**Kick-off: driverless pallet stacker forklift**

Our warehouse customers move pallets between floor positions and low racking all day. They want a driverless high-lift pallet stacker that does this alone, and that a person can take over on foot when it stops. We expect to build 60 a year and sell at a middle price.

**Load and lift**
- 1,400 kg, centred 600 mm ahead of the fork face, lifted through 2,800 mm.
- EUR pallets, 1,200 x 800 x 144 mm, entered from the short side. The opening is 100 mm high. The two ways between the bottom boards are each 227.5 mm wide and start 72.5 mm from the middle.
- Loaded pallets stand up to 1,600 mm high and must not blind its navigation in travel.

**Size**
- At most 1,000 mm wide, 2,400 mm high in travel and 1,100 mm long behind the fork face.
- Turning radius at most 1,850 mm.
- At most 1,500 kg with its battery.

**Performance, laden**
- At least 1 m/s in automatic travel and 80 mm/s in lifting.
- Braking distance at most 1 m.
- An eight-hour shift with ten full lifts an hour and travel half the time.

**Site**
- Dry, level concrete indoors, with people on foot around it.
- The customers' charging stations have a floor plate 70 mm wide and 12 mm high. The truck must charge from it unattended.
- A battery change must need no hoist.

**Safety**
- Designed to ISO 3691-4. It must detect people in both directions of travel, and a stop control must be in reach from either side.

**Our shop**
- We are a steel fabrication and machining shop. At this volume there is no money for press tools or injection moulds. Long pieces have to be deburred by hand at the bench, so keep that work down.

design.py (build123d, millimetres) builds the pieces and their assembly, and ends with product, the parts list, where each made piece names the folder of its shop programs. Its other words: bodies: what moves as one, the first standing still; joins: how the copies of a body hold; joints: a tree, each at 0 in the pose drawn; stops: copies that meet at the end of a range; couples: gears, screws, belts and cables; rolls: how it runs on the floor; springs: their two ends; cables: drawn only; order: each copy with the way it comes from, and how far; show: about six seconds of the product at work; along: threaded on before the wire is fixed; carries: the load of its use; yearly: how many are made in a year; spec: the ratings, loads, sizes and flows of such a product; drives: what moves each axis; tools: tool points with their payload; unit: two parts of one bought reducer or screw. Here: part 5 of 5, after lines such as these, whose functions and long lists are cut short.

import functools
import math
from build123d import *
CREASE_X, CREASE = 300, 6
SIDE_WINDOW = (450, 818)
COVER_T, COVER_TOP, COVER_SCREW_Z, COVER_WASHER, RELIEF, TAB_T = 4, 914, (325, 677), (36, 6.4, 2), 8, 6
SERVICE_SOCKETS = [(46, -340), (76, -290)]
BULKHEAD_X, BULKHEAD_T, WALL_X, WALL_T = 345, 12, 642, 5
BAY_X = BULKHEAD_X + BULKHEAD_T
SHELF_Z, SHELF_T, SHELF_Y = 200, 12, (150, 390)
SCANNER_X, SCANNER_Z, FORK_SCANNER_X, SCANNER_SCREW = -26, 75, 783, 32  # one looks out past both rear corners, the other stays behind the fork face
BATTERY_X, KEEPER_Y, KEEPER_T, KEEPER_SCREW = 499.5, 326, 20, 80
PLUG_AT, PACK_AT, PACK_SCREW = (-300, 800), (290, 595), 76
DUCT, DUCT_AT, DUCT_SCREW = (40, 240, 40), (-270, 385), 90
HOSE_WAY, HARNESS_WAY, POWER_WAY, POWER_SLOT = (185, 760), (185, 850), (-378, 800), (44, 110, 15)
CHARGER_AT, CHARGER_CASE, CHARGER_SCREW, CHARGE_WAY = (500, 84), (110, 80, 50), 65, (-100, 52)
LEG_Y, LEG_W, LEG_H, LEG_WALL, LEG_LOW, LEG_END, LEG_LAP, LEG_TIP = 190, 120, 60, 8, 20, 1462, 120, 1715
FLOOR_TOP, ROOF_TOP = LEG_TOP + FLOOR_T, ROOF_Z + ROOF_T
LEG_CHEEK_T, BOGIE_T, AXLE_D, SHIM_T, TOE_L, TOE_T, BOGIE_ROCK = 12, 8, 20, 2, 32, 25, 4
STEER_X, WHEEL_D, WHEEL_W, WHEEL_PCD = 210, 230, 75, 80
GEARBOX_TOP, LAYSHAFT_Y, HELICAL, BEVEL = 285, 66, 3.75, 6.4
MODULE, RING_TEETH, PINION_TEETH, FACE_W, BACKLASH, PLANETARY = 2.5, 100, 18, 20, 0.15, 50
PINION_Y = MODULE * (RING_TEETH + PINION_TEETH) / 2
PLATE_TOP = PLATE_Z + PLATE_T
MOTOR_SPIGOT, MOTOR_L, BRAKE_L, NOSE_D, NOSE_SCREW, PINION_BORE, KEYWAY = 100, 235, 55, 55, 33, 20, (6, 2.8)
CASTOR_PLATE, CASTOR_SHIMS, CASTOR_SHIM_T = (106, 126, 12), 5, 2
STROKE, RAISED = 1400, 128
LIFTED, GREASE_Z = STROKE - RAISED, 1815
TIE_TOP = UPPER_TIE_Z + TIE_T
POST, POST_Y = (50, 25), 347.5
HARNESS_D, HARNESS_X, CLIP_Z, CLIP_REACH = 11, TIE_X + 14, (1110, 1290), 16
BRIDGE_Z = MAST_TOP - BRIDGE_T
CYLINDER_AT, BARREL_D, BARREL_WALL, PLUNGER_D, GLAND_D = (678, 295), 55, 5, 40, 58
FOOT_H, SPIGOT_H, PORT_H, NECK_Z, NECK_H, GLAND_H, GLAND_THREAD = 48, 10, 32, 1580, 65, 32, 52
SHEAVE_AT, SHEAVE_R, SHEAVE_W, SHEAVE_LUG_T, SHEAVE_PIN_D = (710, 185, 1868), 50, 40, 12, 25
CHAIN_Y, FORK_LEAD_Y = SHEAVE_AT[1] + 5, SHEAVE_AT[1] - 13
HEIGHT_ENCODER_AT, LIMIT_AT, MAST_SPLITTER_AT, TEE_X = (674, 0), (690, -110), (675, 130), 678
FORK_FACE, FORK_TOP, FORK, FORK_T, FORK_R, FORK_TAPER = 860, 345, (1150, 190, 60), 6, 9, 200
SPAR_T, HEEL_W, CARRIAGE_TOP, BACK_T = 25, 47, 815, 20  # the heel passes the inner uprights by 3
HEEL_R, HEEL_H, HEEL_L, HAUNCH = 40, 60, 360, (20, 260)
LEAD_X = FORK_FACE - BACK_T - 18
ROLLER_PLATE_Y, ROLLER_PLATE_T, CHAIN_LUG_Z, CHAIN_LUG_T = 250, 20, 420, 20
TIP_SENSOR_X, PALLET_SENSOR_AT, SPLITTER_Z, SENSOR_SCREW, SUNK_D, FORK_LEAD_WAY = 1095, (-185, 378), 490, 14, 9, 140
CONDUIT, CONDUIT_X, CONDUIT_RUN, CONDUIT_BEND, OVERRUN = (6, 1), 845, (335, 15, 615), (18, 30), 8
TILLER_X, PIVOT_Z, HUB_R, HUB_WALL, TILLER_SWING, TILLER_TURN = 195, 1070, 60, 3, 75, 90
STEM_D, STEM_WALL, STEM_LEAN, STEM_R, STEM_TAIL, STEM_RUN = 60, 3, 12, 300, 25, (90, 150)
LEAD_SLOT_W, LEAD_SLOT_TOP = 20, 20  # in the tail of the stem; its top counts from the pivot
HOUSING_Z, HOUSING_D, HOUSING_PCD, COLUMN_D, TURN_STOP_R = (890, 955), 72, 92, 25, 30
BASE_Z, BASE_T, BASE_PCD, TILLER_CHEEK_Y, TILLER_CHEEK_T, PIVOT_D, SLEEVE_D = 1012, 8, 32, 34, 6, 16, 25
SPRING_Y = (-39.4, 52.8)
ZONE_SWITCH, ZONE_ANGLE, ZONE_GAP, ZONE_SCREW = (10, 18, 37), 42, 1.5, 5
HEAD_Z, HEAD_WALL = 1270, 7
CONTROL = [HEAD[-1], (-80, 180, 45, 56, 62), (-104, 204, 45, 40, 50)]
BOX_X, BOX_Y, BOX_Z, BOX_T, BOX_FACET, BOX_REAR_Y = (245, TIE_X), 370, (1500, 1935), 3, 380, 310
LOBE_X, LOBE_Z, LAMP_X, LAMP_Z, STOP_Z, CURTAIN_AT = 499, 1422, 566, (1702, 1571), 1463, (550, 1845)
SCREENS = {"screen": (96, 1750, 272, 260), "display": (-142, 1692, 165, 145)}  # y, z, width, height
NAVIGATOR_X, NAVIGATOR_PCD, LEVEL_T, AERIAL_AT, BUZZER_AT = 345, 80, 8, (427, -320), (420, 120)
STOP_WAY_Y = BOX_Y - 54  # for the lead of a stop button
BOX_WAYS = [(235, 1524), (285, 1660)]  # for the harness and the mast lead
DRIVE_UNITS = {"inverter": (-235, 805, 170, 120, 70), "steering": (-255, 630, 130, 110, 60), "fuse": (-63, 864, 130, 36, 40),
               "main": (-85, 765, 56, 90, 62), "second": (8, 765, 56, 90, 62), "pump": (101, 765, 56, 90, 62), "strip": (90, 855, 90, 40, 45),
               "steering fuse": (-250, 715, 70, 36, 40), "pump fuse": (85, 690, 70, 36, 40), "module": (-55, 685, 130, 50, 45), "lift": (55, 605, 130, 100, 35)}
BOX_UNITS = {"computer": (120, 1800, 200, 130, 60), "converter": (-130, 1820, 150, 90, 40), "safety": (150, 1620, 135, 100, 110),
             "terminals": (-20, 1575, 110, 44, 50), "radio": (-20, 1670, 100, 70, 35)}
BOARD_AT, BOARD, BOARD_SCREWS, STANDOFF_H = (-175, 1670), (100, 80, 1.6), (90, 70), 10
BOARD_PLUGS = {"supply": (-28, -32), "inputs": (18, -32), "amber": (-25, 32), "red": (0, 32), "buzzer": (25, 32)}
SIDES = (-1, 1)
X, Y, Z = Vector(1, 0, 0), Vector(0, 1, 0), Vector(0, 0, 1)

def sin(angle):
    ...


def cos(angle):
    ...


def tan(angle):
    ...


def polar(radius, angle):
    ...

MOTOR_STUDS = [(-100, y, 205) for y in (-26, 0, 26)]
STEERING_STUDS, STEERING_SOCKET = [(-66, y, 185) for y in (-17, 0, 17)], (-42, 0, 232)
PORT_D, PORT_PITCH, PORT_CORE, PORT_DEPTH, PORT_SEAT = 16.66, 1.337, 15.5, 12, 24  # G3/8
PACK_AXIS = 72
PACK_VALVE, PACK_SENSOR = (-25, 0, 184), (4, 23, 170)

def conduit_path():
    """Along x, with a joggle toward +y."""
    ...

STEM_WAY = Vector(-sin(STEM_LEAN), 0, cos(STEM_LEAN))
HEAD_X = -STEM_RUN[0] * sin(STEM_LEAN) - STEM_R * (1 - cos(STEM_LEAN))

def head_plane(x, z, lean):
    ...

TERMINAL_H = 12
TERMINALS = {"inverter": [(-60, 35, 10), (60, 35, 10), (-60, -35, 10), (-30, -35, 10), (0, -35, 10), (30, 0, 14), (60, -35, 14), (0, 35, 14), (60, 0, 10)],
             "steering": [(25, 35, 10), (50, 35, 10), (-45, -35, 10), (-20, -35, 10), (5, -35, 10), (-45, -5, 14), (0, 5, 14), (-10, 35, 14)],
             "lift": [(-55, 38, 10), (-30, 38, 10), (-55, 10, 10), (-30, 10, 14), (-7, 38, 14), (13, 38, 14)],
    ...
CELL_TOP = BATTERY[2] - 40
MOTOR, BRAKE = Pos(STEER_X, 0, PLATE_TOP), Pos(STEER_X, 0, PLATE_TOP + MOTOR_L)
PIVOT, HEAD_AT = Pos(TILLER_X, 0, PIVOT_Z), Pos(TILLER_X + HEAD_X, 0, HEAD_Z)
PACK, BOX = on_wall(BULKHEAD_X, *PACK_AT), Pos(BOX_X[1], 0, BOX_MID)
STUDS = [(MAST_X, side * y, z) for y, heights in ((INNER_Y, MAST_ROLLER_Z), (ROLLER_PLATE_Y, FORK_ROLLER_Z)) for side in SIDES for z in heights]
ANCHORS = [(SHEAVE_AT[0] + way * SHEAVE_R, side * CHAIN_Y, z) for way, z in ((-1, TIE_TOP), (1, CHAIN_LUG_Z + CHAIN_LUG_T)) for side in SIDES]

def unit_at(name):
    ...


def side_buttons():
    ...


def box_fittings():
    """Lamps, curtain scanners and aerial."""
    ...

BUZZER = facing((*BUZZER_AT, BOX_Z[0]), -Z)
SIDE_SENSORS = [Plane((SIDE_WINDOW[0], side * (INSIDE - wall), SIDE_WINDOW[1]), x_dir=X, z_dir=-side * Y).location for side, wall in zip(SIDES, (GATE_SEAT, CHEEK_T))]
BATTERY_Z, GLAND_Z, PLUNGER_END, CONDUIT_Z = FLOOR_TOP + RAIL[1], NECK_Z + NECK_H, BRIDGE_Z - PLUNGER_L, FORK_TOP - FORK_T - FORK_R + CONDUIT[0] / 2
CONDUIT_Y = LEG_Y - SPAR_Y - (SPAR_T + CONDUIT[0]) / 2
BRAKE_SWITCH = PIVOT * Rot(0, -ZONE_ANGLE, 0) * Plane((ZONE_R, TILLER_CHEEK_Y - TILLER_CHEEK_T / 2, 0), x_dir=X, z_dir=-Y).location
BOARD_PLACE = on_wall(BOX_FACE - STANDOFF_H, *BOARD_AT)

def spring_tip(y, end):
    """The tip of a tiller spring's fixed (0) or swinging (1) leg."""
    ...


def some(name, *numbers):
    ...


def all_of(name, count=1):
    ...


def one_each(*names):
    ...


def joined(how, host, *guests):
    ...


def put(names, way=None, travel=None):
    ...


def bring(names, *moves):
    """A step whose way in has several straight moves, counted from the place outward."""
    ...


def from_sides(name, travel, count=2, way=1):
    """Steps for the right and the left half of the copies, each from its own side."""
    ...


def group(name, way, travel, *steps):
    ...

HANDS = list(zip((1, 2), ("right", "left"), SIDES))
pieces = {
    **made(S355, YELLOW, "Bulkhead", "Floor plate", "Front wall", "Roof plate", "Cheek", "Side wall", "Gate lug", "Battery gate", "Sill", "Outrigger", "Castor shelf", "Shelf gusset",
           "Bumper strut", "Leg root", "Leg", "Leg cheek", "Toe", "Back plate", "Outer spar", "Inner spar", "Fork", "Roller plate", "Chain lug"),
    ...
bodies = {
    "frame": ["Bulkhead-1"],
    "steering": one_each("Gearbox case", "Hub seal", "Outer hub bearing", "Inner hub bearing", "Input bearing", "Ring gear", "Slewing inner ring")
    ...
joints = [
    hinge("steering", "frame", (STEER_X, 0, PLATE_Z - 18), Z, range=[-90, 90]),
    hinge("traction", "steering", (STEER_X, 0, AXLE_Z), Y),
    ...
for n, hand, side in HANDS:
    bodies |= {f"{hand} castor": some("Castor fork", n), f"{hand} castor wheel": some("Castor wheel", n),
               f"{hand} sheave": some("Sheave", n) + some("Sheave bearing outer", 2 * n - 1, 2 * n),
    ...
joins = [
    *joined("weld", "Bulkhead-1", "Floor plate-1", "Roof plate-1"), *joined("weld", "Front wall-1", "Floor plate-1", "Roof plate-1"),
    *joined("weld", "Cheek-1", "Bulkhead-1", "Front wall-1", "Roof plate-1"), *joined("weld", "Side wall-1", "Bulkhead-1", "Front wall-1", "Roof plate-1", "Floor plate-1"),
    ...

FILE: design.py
for n, hand, side in HANDS:
    two = (2 * n - 1, 2 * n)
    for host, guests in {
        "Bulkhead-1": ("Leg root", "Sill", "Castor shelf", "Shelf gusset", "Bumper strut"), "Floor plate-1": ("Leg root", "Sill", "Outrigger", "Scanner fender"),
        f"Leg root-{n}": ("Leg", "Outrigger"), f"Castor shelf-{n}": ("Shelf gusset", "Bumper strut"), "Drive plate-1": ("Drive gusset",), "Drive back-1": ("Drive gusset",),
        f"Barrel-{n}": ("Cylinder foot", "Cylinder neck"), f"Outer upright-{n}": ("Mast foot",), "Lower tie-1": ("Outer upright", "Post"), "Upper tie-1": ("Outer upright", "Post"),
        "Tie beam-1": ("Post",), "Bridge beam-1": ("Bridge gusset",), f"Bridge gusset-{n}": ("Inner upright",), f"Inner spar-{n}": ("Lead conduit",),
        "Bridge-1": ("Inner upright", "Bridge gusset"), "Cross member-1": ("Inner upright",), "Back plate-1": ("Outer spar", "Inner spar", "Fork", "Roller plate", "Chain lug"),
        f"Fork-{n}": ("Outer spar", "Inner spar"), f"Chain lug-{n}": ("Inner spar", "Roller plate"), "Tiller base-1": ("Tiller cheek",),
    }.items():
        joins += joined("weld", host, *(f"{guest}-{n}" for guest in guests))
    joins += [*joined("weld", f"Leg-{n}", *some("Leg cheek", *two)), *joined("weld", f"Toe-{n}", *some("Leg cheek", *two)), *joined("weld", "Bridge-1", *some("Sheave lug", *two)),
              *joined("weld", f"Inner upright-{n}", *some("Roller stud", *two)), *joined("weld", f"Roller plate-{n}", *some("Roller stud", 2 * n + 3, 2 * n + 4)),
              *joined("weld", f"Tie gusset-{n}", "Lower tie-1", f"Post-{n}", f"Outer upright-{n}"), *joined("weld", f"Tie gusset-{n + 2}", "Upper tie-1", f"Post-{n}", f"Outer upright-{n}"),
              *joined("weld", f"{hand.title()} panel-1", *some("Cover tab", n, n + 2)), *joined("press", f"Sheave-{n}", *some("Sheave bearing outer", *two)),
              *joined("rests", f"Slide rail-{n}", "Battery tray-1"), *joined("snap", f"Sheave pin-{n}", f"Sheave circlip-{n}"), *joined("press", f"Gland-{n}", f"Wiper-{n}"),
              *joined("press", f"Tiller cheek-{n}", "Cross pin-2"), *joined("rests", f"Fork-{n}", "Pallet-1"), *joined("clamp", f"Barrel-{n}", f"Barrel band-{n}")]


def bogie_steps(n, hand, side):
    steps = [put(f"Bogie plate-{2 * n - 1}")]
    for k in (2 * n - 1, 2 * n):
        bearing = lambda m: some("Wheel bearing inner", m) + some("Wheel bearing outer", m)
        steps += [put(f"Load axle-{k}", Y, 20), put(f"Wheel shim-{2 * k - 1}", Y, 100),
                  *group(f"load wheel {k}", Y, 100, put(f"Load wheel-{k}"), put(bearing(2 * k - 1), -Y, 20), put(f"Wheel spacer-{k}", Y, 70), put(bearing(2 * k), Y, 20)),
                  put(f"Wheel shim-{2 * k}", Y, 20)]
    return [{"group": f"{hand} bogie", "steps": [*steps, put(f"Bogie plate-{2 * n}", Y, 20)]}, bring(f"@{hand} bogie", X * 8, Z * 100),
            put(f"Bogie pin-{n}", Y * side, 140), put(some("Bogie pin screw", 2 * n - 1, 2 * n), Z, 35)]


def castor_steps(n, hand, side):
    return [*(put(f"Castor shim-{n * CASTOR_SHIMS - k}", Y * side, 250) for k in range(CASTOR_SHIMS)),
            put(some("Castor plate", n) + some("Castor fork", n) + some("Castor wheel", n), Y * side, 250)]


def cylinder_steps(n, hand, side):
    return [*group(f"{hand} cylinder", Z, 1900, put(f"Barrel-{n}"), put(f"Cylinder foot-{n}", -Z, 20), put(f"Cylinder neck-{n}", Z, 20),
                   put(f"Bleed washer-{n}", Y * side, 10), put(f"Bleed screw-{n}", Y * side, 15)),
            put(f"Burst valve-{n}", Y * -side, 20), {**put(f"Barrel band-{n}"), "in_place": "opened"}]


def ram_steps(n, hand, side):
    gland = group(f"{hand} gland", -Z, 1500, put(f"Gland-{n}"), put(f"Rod seal-{n}", Z, 40), put(f"Wiper-{n}", Z, 15), put(f"Gland seal-{n}", -Z, 25))
    return group(f"{hand} ram", Z, 1700, put(f"Plunger-{n}"), *gland, put(f"Plunger guide-{n}", -Z, 20), put(f"Guide screw-{n}", -Z, 60))


def roller_steps(*numbers):
    """The shims are made up to suit the welded channels, for 0.3 of play a side."""
    return [put(names, Y * math.copysign(1, STUDS[n - 1][1]), 30) for n in numbers for names in (some("Roller inner ring", n) + some("Roller", n), f"Pad shim-{n}", f"Thrust pad-{n}")]


def sheave_steps(n, hand, side):
    bearing = lambda m: some("Sheave bearing inner", m) + some("Sheave bearing outer", m)
    return [*group(f"{hand} sheave", -Z, 120, put(f"Sheave-{n}"), put(bearing(2 * n - 1), -Y, 25), put(f"Sheave spacer-{n}", Y, 30), put(bearing(2 * n), Y, 25)),
            put(some("Sheave shim", 2 * n - 1, 2 * n), -Z, 80), put(f"Sheave pin-{n}", Y * -side, 85), put(f"Sheave circlip-{n}", Y * side, 10)]


def panel_steps(n, hand, side):
    out = Vector(-sin(CREASE), side * cos(CREASE), 0)
    buttons = [put(one_each("Key switch", "Reset button") + all_of("Lit button", 2), out, 50), put(some("Button nut", 4, 5, 6, 7), -out, 45)] if side < 0 else []
    return [*group(f"{hand} panel", Y * side, 300, put(f"{hand.title()} panel-1"), put(some("Cover tab", n, n + 2), -out, 10), *buttons),
            put(some("Panel screw", 2 * n - 1, 2 * n), Y * side, 20), put(some("Bumper screw", 2 * n - 1, 2 * n), -X, 30),
            put(f"Bumper strip-{n}", Y * side, 20), put(some("Edge screw", 2 * n - 1, 2 * n), Y * side, 25)]


def for_both(steps):
    return [step for hand in HANDS for step in steps(*hand)]


order = [
    # The chassis is welded, the weld toes on the legs are ground, the holes for mast, gate and rear plate are drilled in jigs, and it is painted
    put("Floor plate-1"), put(all_of("Scanner fender", 2), -Z, 150), put(all_of("Leg root", 2), -Z, 60), put(all_of("Leg", 2), X, 40),
    put(all_of("Outrigger", 2), -Z, 60), *from_sides("Sill", 30), put("Bulkhead-1", -X, 50), put("Front wall-1", Z, 50),
    put("Cheek-1", -Y, 30), put("Side wall-1", Y, 30), put("Roof plate-1", Z, 50), put(all_of("Castor shelf", 2), -X, 50), put(all_of("Shelf gusset", 2), Z, 50), put(all_of("Leg cheek", 4), X, 50),
    put(all_of("Bumper strut", 2), -X, 50), put(all_of("Toe", 2), Z, 50), put(all_of("Gate lug", 4), -Y, 40), bring("Gate lug-5", Y * 10, Z * -100, Y * -100),
    put(all_of("Bulkhead grommet", 3), X, 20), put("Wall grommet-1", X, 15), put("Plate grommet-1", -Z, 20), put(all_of("Lid peg", 4), Z, 30),
    put(all_of("Slide rail", 2), -Y, 800), put(all_of("Rail screw", 6), Z, 25), put("Cable duct-1", -X, 50), put(all_of("Duct screw", 2), -X, 60),
    # Running gear
    *for_both(bogie_steps),
    *for_both(castor_steps), put(all_of("Castor bolt", 8), -Z, 45),
    # Drive unit
    *group("drive unit", -X, 400,
           put("Drive plate-1"), put("Drive back-1", X, 30), put(all_of("Drive gusset", 2), Z, 30), put(all_of("Slewing dowel", 2), Z, 50),
           *group("swivel", -Z, 60,
                  put(one_each("Gearbox case", "Gearbox input", "Gearbox layshaft", "Gearbox hub", "Hub seal", "Outer hub bearing", "Inner hub bearing", "Input bearing")
                      + all_of("Layshaft bearing", 2)),
                  put(one_each("Wheel centre", "Drive tyre"), -Y, 90), put(all_of("Wheel bolt", 6), -Y, 40), put("Ring gear-1", Z, 60),
                  put(one_each("Slewing inner ring", "Slewing outer ring"), Z, 60), put(all_of("Ring bolt", 6), Z, 70)),
           put(all_of("Slewing bolt", 6), Z, 50), put(one_each("Motor housing", "Motor stator", "Motor rotor") + all_of("Motor bearing", 2), Z, 170), put(all_of("Motor bolt", 4), Z, 40),
           put(one_each("Brake", "Brake disc"), Z, 90), put(all_of("Brake screw", 3), Z, 80), put(one_each("Wheel encoder", "Wheel encoder hub"), Z, 40), put(all_of("Encoder screw", 2), Z, 20)),
    put(all_of("Bracket washer", 4), -X, 10), put(all_of("Bracket bolt", 4), -X, 40),
    *group("steering drive", Z, 120, put(one_each("Steering motor", "Steering rotor", "Steering output")), put("Pinion-1", -Z, 30), put("Pinion washer-1", -Z, 10), put("Pinion screw-1", -Z, 25)),
    *group("steering encoder", Z, 120, put(one_each("Angle encoder", "Angle encoder shaft")), put("Pinion-2", -Z, 30), put("Pinion washer-2", -Z, 10), put("Pinion screw-2", -Z, 25)),
    bring(all_of("Gearhead screw", 8), Z * 300, X * -500),
    # Mast: it is set on its dowels, plumbed and bolted down by its feet; only then is the gap under its lower tie shimmed
    put("Hose tee-1", Z, 50), put(all_of("Tee screw", 2), Z, 60), put(all_of("Mast dowel", 2), Z, 30), put(all_of("Foot shim", 2), Z, 30),
    *group("outer mast", Z, 1700, put("Lower tie-1"), put(all_of("Post", 2), Z, 30), put("Upper tie-1", X, 80), put("Tie beam-1", -X, 40),
           put(all_of("Outer upright", 2), X, 30), put(some("Tie gusset", 1, 3), -Y, 40), put(some("Tie gusset", 2, 4), Y, 40), *from_sides("Mast foot", 30), *from_sides("Grease plug", 15)),
    put(all_of("Mast bolt", 4), -Z, 80), put(all_of("Tie shim", 4), -X, 45), put(all_of("Tie washer", 4), Z, 10), put(all_of("Tie bolt", 4), Z, 60),
    *for_both(cylinder_steps), put(all_of("Cylinder bolt", 2), -Z, 70),
    *for_both(ram_steps), *(bring(all_of(name, 2), Y * -30, X * -200) for name in ("Harness clip", "Clip screw")),
    put(some("Safety scanner", 2) + some("Scanner hood", 2), Z, 50), put(some("Scanner screw", 3, 4), -Z, 30),
    *group("inner mast", Z, 1850,
           put("Cross member-1"), *from_sides("Inner upright", 30), put("Bridge-1", -X, 60), put("Bridge beam-1", -Z, 30), put(all_of("Bridge gusset", 2), -Z, 120),
           put(all_of("Sheave lug", 4), -Z, 30), *from_sides("Roller stud", 30, 4), *roller_steps(1, 2, 3, 4), *for_both(sheave_steps),
           *group("carriage", -Z, 700,
                  put("Back plate-1"), put(all_of("Inner spar", 2), -Z, 500), *from_sides("Outer spar", 40), put(all_of("Lead conduit", 2), Z, 20), bring(all_of("Fork", 2), X * HEEL_L, Z * 70),
                  put(all_of("Roller plate", 2), -X, 30), put(all_of("Chain lug", 2), -X, 130), put(some("Roller stud", 5, 6), -Y, 30), put(some("Roller stud", 7, 8), Y, 30), *roller_steps(5, 6, 7, 8),
                  put(some("Photo sensor", 1, 2), -Z, 60), put(all_of("Tip sensor screw", 4), Z, 20), put("Photo sensor-3", -X, 30), put(all_of("Pallet sensor screw", 2), X, 40),
                  put("Sensor splitter-1", -X, 30), put(all_of("Splitter screw", 2), -X, 20),
                  *(step for n in (3, 4) for step in group(f"anchor {n}", Z, 60, put(f"Chain anchor-{n}"), put(f"Anchor nut-{n}", -Z, 70))), put(some("Anchor nut", 7, 8), -Z, 35))),
    put(all_of("Plunger bolt", 2), Z, 50),
    *(step for n in (1, 2) for step in group(f"anchor {n}", Z, 60, put(f"Chain anchor-{n}"), put(f"Anchor nut-{n}", -Z, 70))), put(some("Anchor nut", 5, 6), -Z, 35),
    put(["Height encoder-1", "Limit switch-1", "Sensor splitter-2"], Z, 30), put(all_of("Mast sensor screw", 4) + some("Splitter screw", 3, 4), Z, 25),
    # Hydraulic pack and drive electrics
    *group("power pack", -X, 350, put(one_each("Pump and valves", "Pump motor", "Oil tank")), put(all_of("Pack screw", 4), Z, 230),
           *(put(f"Pack screw-{n}", way, 100) for n, way in enumerate((-Y, Y, -X, X), 5))),
    put(all_of("Pack bolt", 2), -X, 400),
    *(bring(names, X * 60, Y * 150, Z * 200) for names in (one_each("Battery socket", "Battery plug"), all_of("Plug screw", 2))),
    *(bring(names, Y * -40 * side, Z * -250, Y * -(600 + 400 * side)) for n, _, side in HANDS for names in (f"Side sensor-{n}", some("Side sensor screw", 2 * n - 1, 2 * n))),
    {"group": "drive electrics", "steps": [
        put("Controller plate-1"), put(one_each("Traction inverter", "Steering controller", "Main fuse", "Steering fuse", "Pump fuse", "Main contactor", "Safety contactor",
                                                "Pump contactor", "Lift controller", "Terminal strip", "Safety module"), -X, 30),
        put(all_of("Controller screw", 2 * len(DRIVE_UNITS)), -X, 20)]},
    bring("@drive electrics", X * -2, Y * -700), *(bring(f"Controller plate screw-{n}", X * -34, Z * z, X * -400) for n, z in ((1, -1), (2, 80), (3, -1), (4, 1))),
    put("Charging contacts-1", -Z, 70), put(all_of("Contact screw", 2), -Z, 70),
    put("Edge trim-1", X, 20), put("Battery keeper-2", Z, 30), put(some("Keeper bolt", 3, 4), Z, 40), put(one_each("Battery tray", "Battery cells"), -Y, 800),
    put("Battery keeper-1", Z, 30), put(some("Keeper bolt", 1, 2), Z, 40), put("Battery gate-1", -Y, 30), put(all_of("Gate screw", 5), -Y, 30),
    *group("rear plate", -X, 150, put("Rear plate-1"), put("Scanner shelf-1", -X, 60), put("Scanner brow-1", -X, 20), put(one_each("Safety scanner", "Scanner hood"), -X, 120),
           put(some("Scanner screw", 1, 2), -Z, 30)),
    put(all_of("Rear plate screw", 4), -X, 30),
    # Tiller and deck
    *group("tiller bearing", Z, 80,
           put("Tiller housing-1"), put(one_each("Column bearing inner", "Column bearing outer"), -Z, 20),
           put(["Column bearing inner-2", "Column bearing outer-2"], Z, 40), put("Tiller column-1", Z, 120), put("Striker-1", X, 20), put("Column circlip-1", -Z, 30),
           put("Turn stop-1", -X, 30), put(all_of("Turn stop screw", 4), Z, 70)),
    put(all_of("Housing screw", 4), Z, 30), put(one_each("Turn sensor", "Turn sensor hub"), -Z, 35), put(all_of("Turn sensor screw", 2), -Z, 25),
    put("Deck-1", Z, 120), put(all_of("Deck washer", 4), Z, 10), put(all_of("Deck screw", 4), Z, 20),
    *group("tiller fork", Z, 20, put("Tiller base-1"), put(all_of("Tiller cheek", 2), Z, 20), put("Cross pin-2", -Y, 120)), put(all_of("Base screw", 4), Z, 30),
    *group("tiller", STEM_WAY, 120,
           put("Stem-1"), put("Zone cam-1", X, 20), put("Pivot sleeve-1", -Y, 70), *from_sides("Pivot bush", 20), put("Cross pin-1", -Y, 120), put("Left head-1", Y, 60),
           put(one_each("Tiller control", "Belly button") + all_of("Butterfly", 2), Vector(-1, 0, 1).normalized(), 60), put("Right head-1", -Y, 60),
           put(all_of("Head tube", 2), -Y, 100), put(all_of("Head nut", 2), Y, 40), put(all_of("Head bolt", 2), -Y, 100)),
    put("Pivot pin-1", -Y, 90), put("Brake switch-1", X, 40), put(all_of("Brake switch screw", 2), Y, 20),
    *from_sides("Tiller spring", 25), put("Right hub cover-1", -Y, 70), put("Left hub cover-1", Y, 70),
    *from_sides("Hub cover washer", 30), *from_sides("Hub cover screw", 40),
    # Control box
    put("Mast guard-1", -X, 20), put(all_of("Guard washer", 4), -X, 10), put(all_of("Guard screw", 4), -X, 25),
    *group("control box", Z, 600,
           put("Box frame-1"), put(all_of("Pod nut", 4), Z, 10), *group("box wrap", -X, 380, put("Box wrap-1"), put(all_of("Door nut", 6), X, 10)),
           put("Level plate-1", Z, 20), put(one_each("Navigation scanner", "Navigation head"), Z, 20), bring(all_of("Navigator screw", 3), Z * -100, X * -200),
           *from_sides("Amber lamp", 25), *from_sides("Red lamp", 25), *from_sides("Curtain scanner", 25), put("Aerial-1", Z, 25),
           *(bring(some("Fitting nut", n, n + 2, n + 4), Y * -200 * side, X * -400) for n, _, side in HANDS), bring("Fitting nut-7", Z * -100, Y * 200, X * -300),
           *from_sides("Stop collar", 10), *from_sides("Stop button", 50), *from_sides("Button nut", 45, way=-1), *from_sides("Stop pod", 50, way=-1), put(all_of("Pod screw", 4), -Z, 15),
           put(all_of("Small grommet", 2), Z, 10), put("Buzzer-1", -Z, 50), put("Button nut-3", Z, 45),
           *group("box electrics", -X, 400,
                  put("Box plate-1"), put(one_each("Navigation computer", "Converter", "Safety controller", "Box terminals", "Radio"), -X, 30), put(all_of("Box unit screw", 10), -X, 20),
                  put(all_of("Standoff", 4), -X, 15), put("Interface board-1", -X, 15), put(all_of("Board screw", 4), -X, 15)),
           put(all_of("Box plate screw", 4), -X, 30), put(all_of("Box plate nut", 4), X, 15)),
    *(bring(some("Box bolt", 2 * n - 1, 2 * n), X * -200, Y * -200 * side, X * -250) for n, _, side in HANDS),
    put(all_of("Grommet", 2), X, 10),
    *group("door", -X, 70, put("Box door-1"), put(one_each("Screen", "Screen glass"), -X, 60), put(one_each("Display", "Display glass"), -X, 60), put(all_of("Screen screw", 8), -X, 20),
           put(all_of("Screen nut", 8), X, 15)),
    put(all_of("Door screw", 6), -X, 15),
    # Covers, and the load
    *for_both(panel_steps),
    *group("rear cover", -X, 150, put("Rear cover-1"), put(all_of("Service socket", 2), Z, 25), put(all_of("Socket nut", 2), -Z, 25)),
    *(put(some(name, n, n + 2), Vector(-sin(CREASE), side * cos(CREASE), 0), 15) for name in ("Cover washer", "Cover screw") for n, _, side in HANDS),
    put("Battery lid-1", Z, 60), put("Pallet-1", X, 1150), put(one_each("Container frame", "Container walls"), Z, 50), put("Goods-1", X, 1200),
]

RED, BLUE, ORANGE, SHEATH, HOSE = "#b3261e plastic", "#23408e plastic", "#d9751c plastic", "#55585c plastic", "black rubber"

def run(body, d, *corners):
    """The points of a cable through corners on one body, with bends of a little over three diameters."""
    points = [Vector(c) for c in corners]
    ways = [(b - a).normalized() for a, b in zip(points, points[1:])]
    through = [(points[0], ways[0])]
    for corner, before, after in zip(points[1:], ways, ways[1:]):
        back = 3.2 * d * max(tan(before.get_angle(after) / 2), 0.3)
        through += [(corner - before * back, before), (corner + after * back, after)]
    through.append((points[-1], ways[-1]))
    return [[body, [round(v, 1) for v in at], [round(v, 3) for v in way]] for at, way in through]


def lead(d, finish, *corners, body="frame"):
    return {"d": d, "finish": finish, "through": run(body, d, *corners)}


def terminal(name, n):
    x, y, _ = TERMINALS[name][n]
    return (unit_at(name) * Pos(x, y, {**DRIVE_UNITS, **BOX_UNITS}[name][4] + TERMINAL_H)).position


def board_plug(name):
    return (BOARD_PLACE * Pos(*BOARD_PLUGS[name], BOARD[2])).position


def into(x, end):
    """The last corners of a cable that comes along the plane x and turns into a terminal."""
    end = Vector(end)
    return Vector(x, end.Y, end.Z), end


def link(d, finish, start, x, end):
    """From one terminal to another, by way of the plane x."""
    return lead(d, finish, *into(x, start)[::-1], *into(x, end))


def from_fitting(d, place, depth, x, end):
    """From the back of a fitting inward, to the plane x, and into a terminal."""
    start, bend = ((place * Pos(0, 0, -z)).position for z in (depth, depth + 25))
    return lead(d, SHEATH, start, bend, *[Vector(x, bend.Y, bend.Z)] * (abs(bend.X - x) > 40), *into(x, end))


def over_sheave(y, start, end):
    """Up from the upper tie, over a sheave, and down to the carriage."""
    x, _, z = SHEAVE_AT
    wrap = [["mast", [x - SHEAVE_R * cos(a), y, z + SHEAVE_R * sin(a)], [sin(a), 0, cos(a)]] for a in range(0, 181, 45)]
    return start + wrap + end


def chain(side):
    y, (rear, front) = side * CHAIN_Y, ([x, side * CHAIN_Y, z + 59] for x, _, z in ANCHORS[::2])
    return {"d": 14, "finish": "blackened steel", "through": over_sheave(y, [["frame", rear, [0, 0, 1]]], [["forks", front, [0, 0, -1]]])}


def tip_lead(side):
    """From the splitter through the left inner spar, down the inside of a spar, through its conduit and on to the tip."""
    x, z, tip = LEAD_X + 2 * side, SPLITTER_Z - 2.5, FORK_FACE + TIP_SENSOR_X - 22
    start, path = Vector(CONDUIT_X, CONDUIT_Y, CONDUIT_Z), conduit_path()
    slant = CONDUIT_RUN[1] + 2 * CONDUIT_BEND[0] * tan(CONDUIT_BEND[1] / 2)
    joggle, end = start + X * (CONDUIT_RUN[0] + (slant - CONDUIT_RUN[1]) / 2), start + path @ 1
    corners = [(x, CONDUIT_Y - 10, z), (x, CONDUIT_Y, CHAIN_LUG_Z), (x, CONDUIT_Y, CONDUIT_Z), joggle, joggle + Vector(polar(slant, CONDUIT_BEND[1])), end + X * 25,
               (tip - 30, LEG_Y, CONDUIT_Z - 3), (tip, LEG_Y, CONDUIT_Z - 3)]
    return lead(3, SHEATH, (x, FORK_LEAD_Y - 18, z), *((u, side * v, w) for u, v, w in corners), body="forks")


def up_the_duct(x, y):
    """From over the right castor shelf, up the duct and along the controller plate; x and y part the leads from one another."""
    x, rim = BULKHEAD_X - DUCT[2] / 2 + x, DUCT[1] / 2
    return [(x, DUCT_AT[0] + y, SHELF_Z + 30 + y), (x, DUCT_AT[0] + y, DUCT_AT[1] + rim + 40), (x, y - 155, DUCT_AT[1] + rim + 50)]


def from_under_floor(x, y, z):
    """Through the bulkhead and up past the castor shelf."""
    return [(x, CHARGE_WAY[0] + y, CHARGE_WAY[1] + z), (x, CHARGE_WAY[0] + y, SHELF_Z + 30 + y)]


def in_stem(along, behind):
    return Vector(TILLER_X, 0, PIVOT_Z) + STEM_WAY * along + Vector(-cos(STEM_LEAN), 0, -sin(STEM_LEAN)) * behind


MAIN_D = 13
LUG_Z = BATTERY_Z + CELL_TOP + 24 + MAIN_D / 2
PLUG_X, PORT_Z = BAY_X + 15, FLOOR_TOP + PORT_H
PUMP_STUDS = [(PACK * Pos(side * 18, 215, PACK_AXIS + 76)).position for side in SIDES]

# Rails, all 24 V
#   Battery, 375 Ah: connector and 355 A fuse, then main and safety contactor in series, 400 A each, in 50 mm2.
#   The lift is enabled only at standstill, so the most that flows is 320 A, for traction and steering.
#     Traction inverter, 250 A peak: three phases of 25 mm2 to the motor.
#     Pump fuse, 160 A, pump contactor and lift controller, 200 A each, in 35 mm2: the pump motor (130 A), whose speed the controller sets.
#       Its current-controlled output, 2 A, meters the lowering valve. The computer ramps both over CAN by the height encoder, down to 10 mm/s.
#     Steering controller, 70 A peak, behind an 80 A fuse, in 10 mm2 on studs: three phases of 10 mm2 to the motor, and a lead to its encoder.
#   Charging contacts, 80 A, in 16 mm2, behind a 100 A fuse on the battery's bus bar.
#   Control rail, behind a 20 A fuse on the same bus bar, to the terminal strip with its 10 A fuses: safety module with the tiller, turn sensor, the drives' logic,
#     key switch, buttons, service sockets, and the harness (supply, CAN, Ethernet, safe bus) up the mast.
#   Box rail, 8 A, from the isolated converter to the box terminals: computer with navigation scanner, screens and radio; safety controller with the curtain scanners;
#     interface board, which switches lamps and buzzer; mast lead to height encoder, limit switch, fork tip and pallet sensors.
# Stop circuit: both stop buttons and both curtain scanners go to the safety controller in the box on two channels. Its module in the drive bay reads both safety scanners,
#   the side sensors, the wheel and angle encoders and the mirror contacts, and passes the encoders on to the drives. The module's own outputs feed
#   the brake (1.3 A), the three contactor coils, the lift controller's valve driver and the torque-off inputs of inverter and steering controller. A stop takes
#   the current off all of them, and no single welded contact or stuck output keeps the truck going.
#   It also reads the brake switch at the tiller's pivot and the belly button's contact. By hand, the brake is let off only from 10 to 65 degrees
#   of swing, and the belly button stops travel toward the driver; in automatic mode a tiller that is pulled down stops the truck.
#   It picks the scanners' fields by speed and steering angle, and allows 0.3 m/s where the body swings out of them;
#   there the curtain scanners watch the floor beside the panels.
#   If the pack's pressure falls while lowering, the forks have landed: it shuts the valve before the chains go slack.
cables = [
    *map(chain, SIDES),
    {"d": 1, "finish": "steel", "through": [["frame", [*HEIGHT_ENCODER_AT, TIE_TOP + 80], [0, 0, 1]], ["mast", [*HEIGHT_ENCODER_AT, BRIDGE_Z], [0, 0, 1]]]},
    # Hoses
    lead(14, HOSE, (PACK * Pos(76, 22, 105)).position, (240, 158, PACK_AT[1] + 22), (240, *HOSE_WAY), (410, *HOSE_WAY), (570, 0, HOSE_WAY[1]), (TEE_X, 0, HOSE_WAY[1]), (TEE_X, 0, FLOOR_TOP + 56)),
    *(lead(14, HOSE, (TEE_X, side * 44, PORT_Z), (CYLINDER_AT[0], side * (CYLINDER_AT[1] - PORT_SEAT - 30), PORT_Z)) for side in SIDES),
    # Power; the battery's leads pass under the hose, and slide out with it
    *(lead(MAIN_D, colour, (BATTERY_X + x - 41, 270, LUG_Z), (BATTERY_X + x - 41, 20, LUG_Z), (PLUG_X, -120, z), (PLUG_X, PLUG_AT[0] + 105, z))
      for colour, x, z in ((BLUE, -69, PLUG_AT[1] - 15), (RED, 69, PLUG_AT[1] + 15))),
    *(lead(MAIN_D, colour, (PLUG_X, PLUG_AT[0] - 35, z), (PLUG_X, POWER_WAY[0] - 4, z), (305, POWER_WAY[0] - 4, z), (x, -358, z), *into(x, end))
      for colour, z, x, end in ((BLUE, PLUG_AT[1] - 15, 150, terminal("inverter", 1)), (RED, PLUG_AT[1] + 15, 175, terminal("fuse", 0)))),
    link(MAIN_D, RED, terminal("fuse", 1), 220, terminal("main", 0)),
    link(MAIN_D, RED, terminal("main", 1), 220, terminal("second", 1)),
    link(MAIN_D, RED, terminal("second", 0), 198, terminal("inverter", 0)),
    link(11, RED, terminal("second", 0), 222, terminal("pump fuse", 0)),
    link(11, RED, terminal("pump fuse", 1), 222, terminal("pump", 0)),
    link(11, RED, terminal("pump", 1), 150, PUMP_STUDS[1]),
    link(11, RED, terminal("pump", 1), 185, terminal("lift", 0)),
    link(11, ORANGE, PUMP_STUDS[0], 118, terminal("lift", 2)),
    link(11, BLUE, terminal("lift", 1), 75, terminal("inverter", 8)),
    *(lead(10, ORANGE, *into(x, terminal("inverter", 2 + n))[::-1], (STEER_X + u, v, 730), (STEER_X + u, v, PLATE_TOP + w)) for n, (x, (u, v, w)) in enumerate(zip((135, 115, 95), MOTOR_STUDS))),
    *(lead(9, colour, *((CHARGER_AT[0] - 3 * k, y, CHARGE_WAY[1] - 3) for y in (CHARGER_AT[1] - CHARGER_CASE[1] / 2, CHARGE_WAY[0] + k)),
           *from_under_floor(312, k, -3), *up_the_duct(-9, k), (316, k - 155, 722), (x, k - 155, 722), *into(x, end))
      for colour, k, x, end in ((RED, 6, 160, terminal("fuse", 2)), (BLUE, -6, 185, terminal("inverter", 8)))),
    link(7, RED, terminal("second", 0), 232, terminal("steering fuse", 1)),
    link(7, RED, terminal("steering fuse", 0), 232, terminal("steering", 0)),
    link(7, BLUE, terminal("inverter", 8), 226, terminal("steering", 1)),
    *(link(d, colour, terminal("steering", n), x, (MOTOR * Pos(0, -PINION_Y) * Pos(at)).position) for d, colour, n, x, at in (
        *((7, ORANGE, 2 + k, 118 - 12 * k, stud) for k, stud in enumerate(STEERING_STUDS)), (5, SHEATH, 5, 145, STEERING_SOCKET))),
    # Drive bay
    link(5, RED, terminal("fuse", 3), 258, terminal("strip", 6)),
    link(5, BLUE, terminal("inverter", 8), 180, terminal("strip", 5)),
    *(from_fitting(4, at, 42, x, terminal("strip", 4)) for at, x in zip(side_buttons(), (112, 118, 124, 130))),
    *(from_fitting(4, Pos(*at, COVER_TOP), 16, 88, terminal("strip", 3)) for at in SERVICE_SOCKETS),
    lead(4, SHEATH, (TILLER_X + 36, 0, HOUSING_Z[0] - 18), (250, 0, HOUSING_Z[0] - 18), *into(250, terminal("strip", 5))),
    # Safety module: supply and bus, contactors, torque-off lines with the encoders' signals, brake and sensors
    link(6, SHEATH, terminal("module", 0), 240, terminal("strip", 1)),
    *(link(4, SHEATH, terminal("module", n), 248, terminal(name, 2)) for n, name in ((1, "pump"), (2, "second"), (3, "main"))),
    link(6, SHEATH, terminal("module", 6), 208, terminal("inverter", 6)),
    link(6, SHEATH, terminal("module", 15), 240, terminal("steering", 6)),
    link(6, SHEATH, terminal("steering", 7), 222, terminal("inverter", 5)),
    link(6, SHEATH, terminal("inverter", 7), 172, terminal("strip", 6)),
    link(4, SHEATH, terminal("module", 13), 121, (STEER_X - 74, 0, PLATE_TOP + MOTOR_L + 35)),
    link(6, SHEATH, terminal("module", 12), 140, (STEER_X - 42, 0, PLATE_TOP + MOTOR_L + BRAKE_L + 22)),
    lead(6, SHEATH, *into(100, terminal("module", 14))[::-1], (100, PINION_Y, 660), *into(100, (STEER_X - 42, PINION_Y, PLATE_TOP + 46))),
    lead(4, SHEATH, *into(145, (PACK * Pos(PACK_SENSOR)).position)[::-1], (145, 60, 715), (255, 60, 715), *into(255, terminal("module", 9))),
    *(lead(4, SHEATH, (at * Pos(0, 0, 37)).position, (SIDE_WINDOW[0], side * 340, SIDE_WINDOW[1]), (PLUG_X, side * 290, z), (PLUG_X, HARNESS_WAY[0], z), (250, HARNESS_WAY[0], z),
           (250, 55, 820), (250, 55, 730), *into(250, terminal("module", n))) for at, side, z, n in zip(SIDE_SENSORS, SIDES, (HARNESS_WAY[1] + 11, HARNESS_WAY[1] - 11), (10, 11))),
    *(lead(6, SHEATH, *start, *up_the_duct(2, k), (327, k - 155, z), (250, k - 155, z), *into(250, terminal("module", n))) for start, k, z, n in (
        ([(SCANNER_X + 30, 0, SCANNER_Z), (SCANNER_X + 30, 0, 45), (30, -135, 45), (30, -135, SHELF_Z + 30), (70, -180, SHELF_Z + 16), (280, -180, SHELF_Z + 16)], -4, 700, 5),
        ([(FORK_SCANNER_X - 30, 0, FLOOR_TOP), (FORK_SCANNER_X - 30, 0, CHARGE_WAY[1] + 8), (425, 0, CHARGE_WAY[1] + 8), (400, CHARGE_WAY[0], CHARGE_WAY[1] + 8),
          *from_under_floor(323, 0, 8)], 4, 660, 4))),
    # Lift controller: the lowering valve, the supply of its driver from the safety module, and logic supply with CAN
    link(5, SHEATH, terminal("lift", 3), 135, (PACK * Pos(PACK_VALVE)).position),
    lead(4, SHEATH, *into(256, terminal("lift", 4))[::-1], (256, terminal("lift", 4).Y, terminal("module", 8).Z), *into(256, terminal("module", 8))),
    link(5, SHEATH, terminal("lift", 5), 263, terminal("strip", 6)),
    # Tiller head and brake switch, through the column to the safety module
    {"d": 4, "finish": SHEATH, "through": run("tiller swing", 4, (HEAD_AT * head_plane(*CONTROL[0][:3]).location * Pos(0, 0, -40)).position, (TILLER_X + HEAD_X, 0, HEAD_Z + 100),
                                              (TILLER_X + HEAD_X - 16, 0, HEAD_Z + 50), (TILLER_X + HEAD_X - 16, 0, 1215), in_stem(80, 19), in_stem(LEAD_SLOT_TOP, 19))
     + run("tiller turn", 4, (TILLER_X, 0, BASE_Z + 6), (TILLER_X, 0, HOUSING_Z[1]))
     + run("frame", 4, (TILLER_X, 0, HOUSING_Z[0] - 20), (TILLER_X, 0, 835), (TILLER_X, 45, 810), (TILLER_X, 45, 700), (235, 35, 685), *into(260, terminal("module", 16)))},
    {"d": 3, "finish": SHEATH, "through": run("tiller turn", 3, *((BRAKE_SWITCH * Pos(0, 0, ZONE_SWITCH[2] + k)).position for k in (0, 15)),
                                              (TILLER_X + 32, -21, PIVOT_Z - 22), (TILLER_X + 24, 0, PIVOT_Z - 43), (TILLER_X + 4, 0, PIVOT_Z - 43), (TILLER_X + 4, 0, HOUSING_Z[1]))
     + run("frame", 3, (TILLER_X + 4, 0, HOUSING_Z[0] - 20), (TILLER_X + 4, 0, 835), (TILLER_X + 4, 45, 810), (TILLER_X + 4, 45, 708), (235, 20, 702), *into(252, terminal("module", 17)))},
    # Harness up the left post
    lead(HARNESS_D, HOSE, *into(232, terminal("strip", 2))[::-1], (232, *HARNESS_WAY), (420, *HARNESS_WAY), (540, BOX_WAYS[0][0], HARNESS_WAY[1]), (HARNESS_X, BOX_WAYS[0][0], HARNESS_WAY[1]),
         (HARNESS_X, BOX_WAYS[0][0], 970), *((HARNESS_X, POST_Y - POST[1] / 2 - HARNESS_D / 2 - 2, z) for z in (CLIP_Z[0] - 30, CLIP_Z[1] + 30)),
         (652, BOX_WAYS[0][0], 1450), (652, *BOX_WAYS[0]), (455, *BOX_WAYS[0]), *into(455, terminal("terminals", 0))),
    # Mast and carriage
    lead(5, SHEATH, (MAST_SPLITTER_AT[0], MAST_SPLITTER_AT[1] + 8, TIE_TOP + 25), (MAST_SPLITTER_AT[0], MAST_SPLITTER_AT[1] + 8, BOX_WAYS[1][1]), (632, MAST_SPLITTER_AT[1] + 8, BOX_WAYS[1][1]),
         (632, *BOX_WAYS[1]), (440, *BOX_WAYS[1]), *into(440, terminal("terminals", 1))),
    lead(4, SHEATH, (HEIGHT_ENCODER_AT[0], 30, TIE_TOP + 50), (MAST_SPLITTER_AT[0], MAST_SPLITTER_AT[1] - 10, TIE_TOP + 50), (MAST_SPLITTER_AT[0], MAST_SPLITTER_AT[1] - 10, TIE_TOP + 25)),
    lead(4, SHEATH, (*LIMIT_AT, TIE_TOP + 24), (*LIMIT_AT, TIE_TOP + 85), (LIMIT_AT[0], MAST_SPLITTER_AT[1] - 10, TIE_TOP + 85), (LIMIT_AT[0], MAST_SPLITTER_AT[1] - 10, TIE_TOP + 25)),
    {"d": 6, "finish": SHEATH, "through": over_sheave(
        FORK_LEAD_Y, run("frame", 6, (660, 142, TIE_TOP + 25), (660, 142, TIE_TOP + 45), (660, FORK_LEAD_Y, 1675), (660, FORK_LEAD_Y, 1700)),
        run("forks", 6, (SHEAVE_AT[0] + SHEAVE_R, FORK_LEAD_Y, 540), (SHEAVE_AT[0] + SHEAVE_R, FORK_LEAD_Y, SPLITTER_Z + 10), (FORK_FACE - BACK_T - 25, FORK_LEAD_Y, SPLITTER_Z + 10)))},
    *map(tip_lead, SIDES),
    lead(4, SHEATH, (LEAD_X, FORK_LEAD_Y - 18, SPLITTER_Z + 2.5), (LEAD_X, -FORK_LEAD_WAY - 4.5, SPLITTER_Z + 2.5), (LEAD_X, -FORK_LEAD_WAY - 4.5, PALLET_SENSOR_AT[1]),
         (LEAD_X + 4, PALLET_SENSOR_AT[0] + 22, PALLET_SENSOR_AT[1]), body="forks"),
    # Control box
    link(6, RED, terminal("terminals", 6), 505, terminal("converter", 1)),
    link(6, RED, terminal("converter", 0), 490, terminal("terminals", 5)),
    link(6, SHEATH, terminal("terminals", 2), 465, terminal("computer", 3)),
    link(6, SHEATH, terminal("terminals", 3), 425, terminal("safety", 3)),
    link(5, SHEATH, terminal("safety", 7), 450, terminal("computer", 2)),
    link(5, SHEATH, terminal("computer", 4), 500, terminal("radio", 0)),
    link(5, RED, terminal("terminals", 4), 515, board_plug("supply")),
    link(5, SHEATH, terminal("safety", 6), 410, board_plug("inputs")),
    *(link(6, SHEATH, (BOX_X[0] - BOX_T + 52, y, z), x, terminal("computer", n)) for (y, z, *_), x, n in zip(SCREENS.values(), (360, 380), (0, 1))),
    lead(6, SHEATH, (NAVIGATOR_X, 0, BOX_Z[1] + LEVEL_T), (NAVIGATOR_X, 0, 1880), (400, 60, 1820), *into(400, terminal("computer", 1))),
    *(from_fitting(4, at, 16, x, end) for at, x, end in zip(box_fittings(), (395, 395, 402, 402, 418, 418, 470), (
        *[board_plug("amber")] * 2, *[board_plug("red")] * 2, terminal("safety", 5), terminal("safety", 4), terminal("radio", 1)))),
    from_fitting(4, BUZZER, 42, 370, board_plug("buzzer")),
    *(lead(4, RED, (LAMP_X, side * (BOX_Y - 40), STOP_Z), (LAMP_X, side * STOP_WAY_Y, STOP_Z), (LAMP_X, side * STOP_WAY_Y, 1550), (432, side * STOP_WAY_Y, 1550),
           *into(432, terminal("safety", n))) for side, n in zip(SIDES, (2, 0))),
]

LIFT_FORCE = 2 * math.pi * PLUNGER_D ** 2 / 4  # newtons for each N/mm2 under the two plungers
STEER_RATIO = RING_TEETH / PINION_TEETH

product = {
    "name": "Automated pallet stacker",
    "yearly": 60,
    "pieces": pieces, "bodies": bodies, "joints": joints, "joins": joins, "order": order, "cables": cables,
    "couples": [
        {"follows": "layshaft", "drive": "traction", "ratio": BEVEL, "between": ["Gearbox layshaft-1", "Gearbox hub-1"], "unit": True},
        {"follows": "traction rotor", "drive": "layshaft", "ratio": -HELICAL, "between": ["Gearbox input-1", "Gearbox layshaft-1"], "unit": True},
        {"follows": "steering pinion", "drive": "steering", "ratio": -STEER_RATIO, "between": ["Pinion-1", "Ring gear-1"]},
        {"follows": "encoder pinion", "drive": "steering", "ratio": -STEER_RATIO, "between": ["Pinion-2", "Ring gear-1"]},
        {"follows": "steering rotor", "drive": "steering pinion", "ratio": PLANETARY, "between": ["Steering rotor-1", "Steering output-1"], "unit": True},
        # The chains run over the sheaves: the forks rise on the inner mast as far as it rises itself
        {"follows": "forks", "drive": "mast", "ratio": 1, "cable": True},
    ],
    "drives": [
        {"joint": "traction", "by": ["Motor stator-1", "Motor rotor-1"], "rated": 130, "peak": 330, "speed": 600, "brake": True, "with": "steering"},
        {"joint": "steering", "by": ["Steering motor-1", "Steering rotor-1"], "rated": 200, "peak": 350, "speed": 60},
        # The brake of the lift is the pack's check valve
        {"joint": "mast", "by": ["Barrel-1", "Plunger-1"], "rated": round(14 * LIFT_FORCE), "peak": round(15 * LIFT_FORCE), "speed": 50, "brake": True},
    ],
    "stops": [
        {"joint": "mast", "at": -RAISED, "between": ["Plunger guide-1", "Cylinder foot-1"]},
        {"joint": "mast", "at": LIFTED, "between": ["Plunger guide-1", "Gland-1"]},
        {"joint": "forks", "at": LIFTED + OVERRUN, "between": ["Inner spar-1", "Bridge-1"]},
        *({"joint": f"{hand} bogie", "at": way * BOGIE_ROCK, "between": [f"Bogie plate-{2 * n}", f"Leg-{n}"]} for n, hand, _ in HANDS for way in SIDES),
        {"joint": "tiller turn", "at": -TILLER_TURN, "between": ["Striker-1", "Turn stop-1"]},
        {"joint": "tiller turn", "at": TILLER_TURN, "between": ["Striker-1", "Turn stop-1"]},
        {"joint": "tiller swing", "at": 0, "between": ["Cross pin-1", "Tiller cheek-1"]},
        {"joint": "tiller swing", "at": TILLER_SWING, "between": ["Cross pin-1", "Tiller cheek-1"]},
    ],
    "springs": [{"copy": f"Tiller spring-{n}", "from": ["tiller turn", spring_tip(y, 0)], "to": ["tiller swing", spring_tip(y, 1)]} for n, y in enumerate(SPRING_Y, 1)],
    "rolls": {"along": [1, 0, 0], "driven_by": "traction",
              "wheels": [["traction", "Drive tyre-1"], *([f"{hand} castor wheel", f"Castor wheel-{n}"] for n, hand, _ in HANDS), *([f"load wheel {n}", f"Load wheel-{n}"] for n in range(1, 5))]},
    "tools": [{"on": "Fork-1", "at": [FORK_FACE + 657, 0, FORK_TOP], "payload_kg": 1400}],  # the centre of an evenly loaded pallet
    "carries": [{"on": ["Fork-1", "Fork-2"], "newtons": 13700}],
    "show": [
        {"move": {"steering": 60, "tiller turn": 40, "tiller swing": 40}, "seconds": 0.7},
        {"move": {"steering": 0, "tiller turn": 0, "tiller swing": 0}, "seconds": 0.7},
        {"move": {"traction": 300}, "seconds": 1.2},
        {"move": {"mast": 1100}, "seconds": 1.8},
        {"move": {"mast": 0}, "seconds": 1.2},
        {"move": {"traction": 0}, "seconds": 1},
    ],
    "spec": {"grams": 1200000, "volts": 24, "loads": [{"in": "Barrel-1", "bar": 150}]},
}
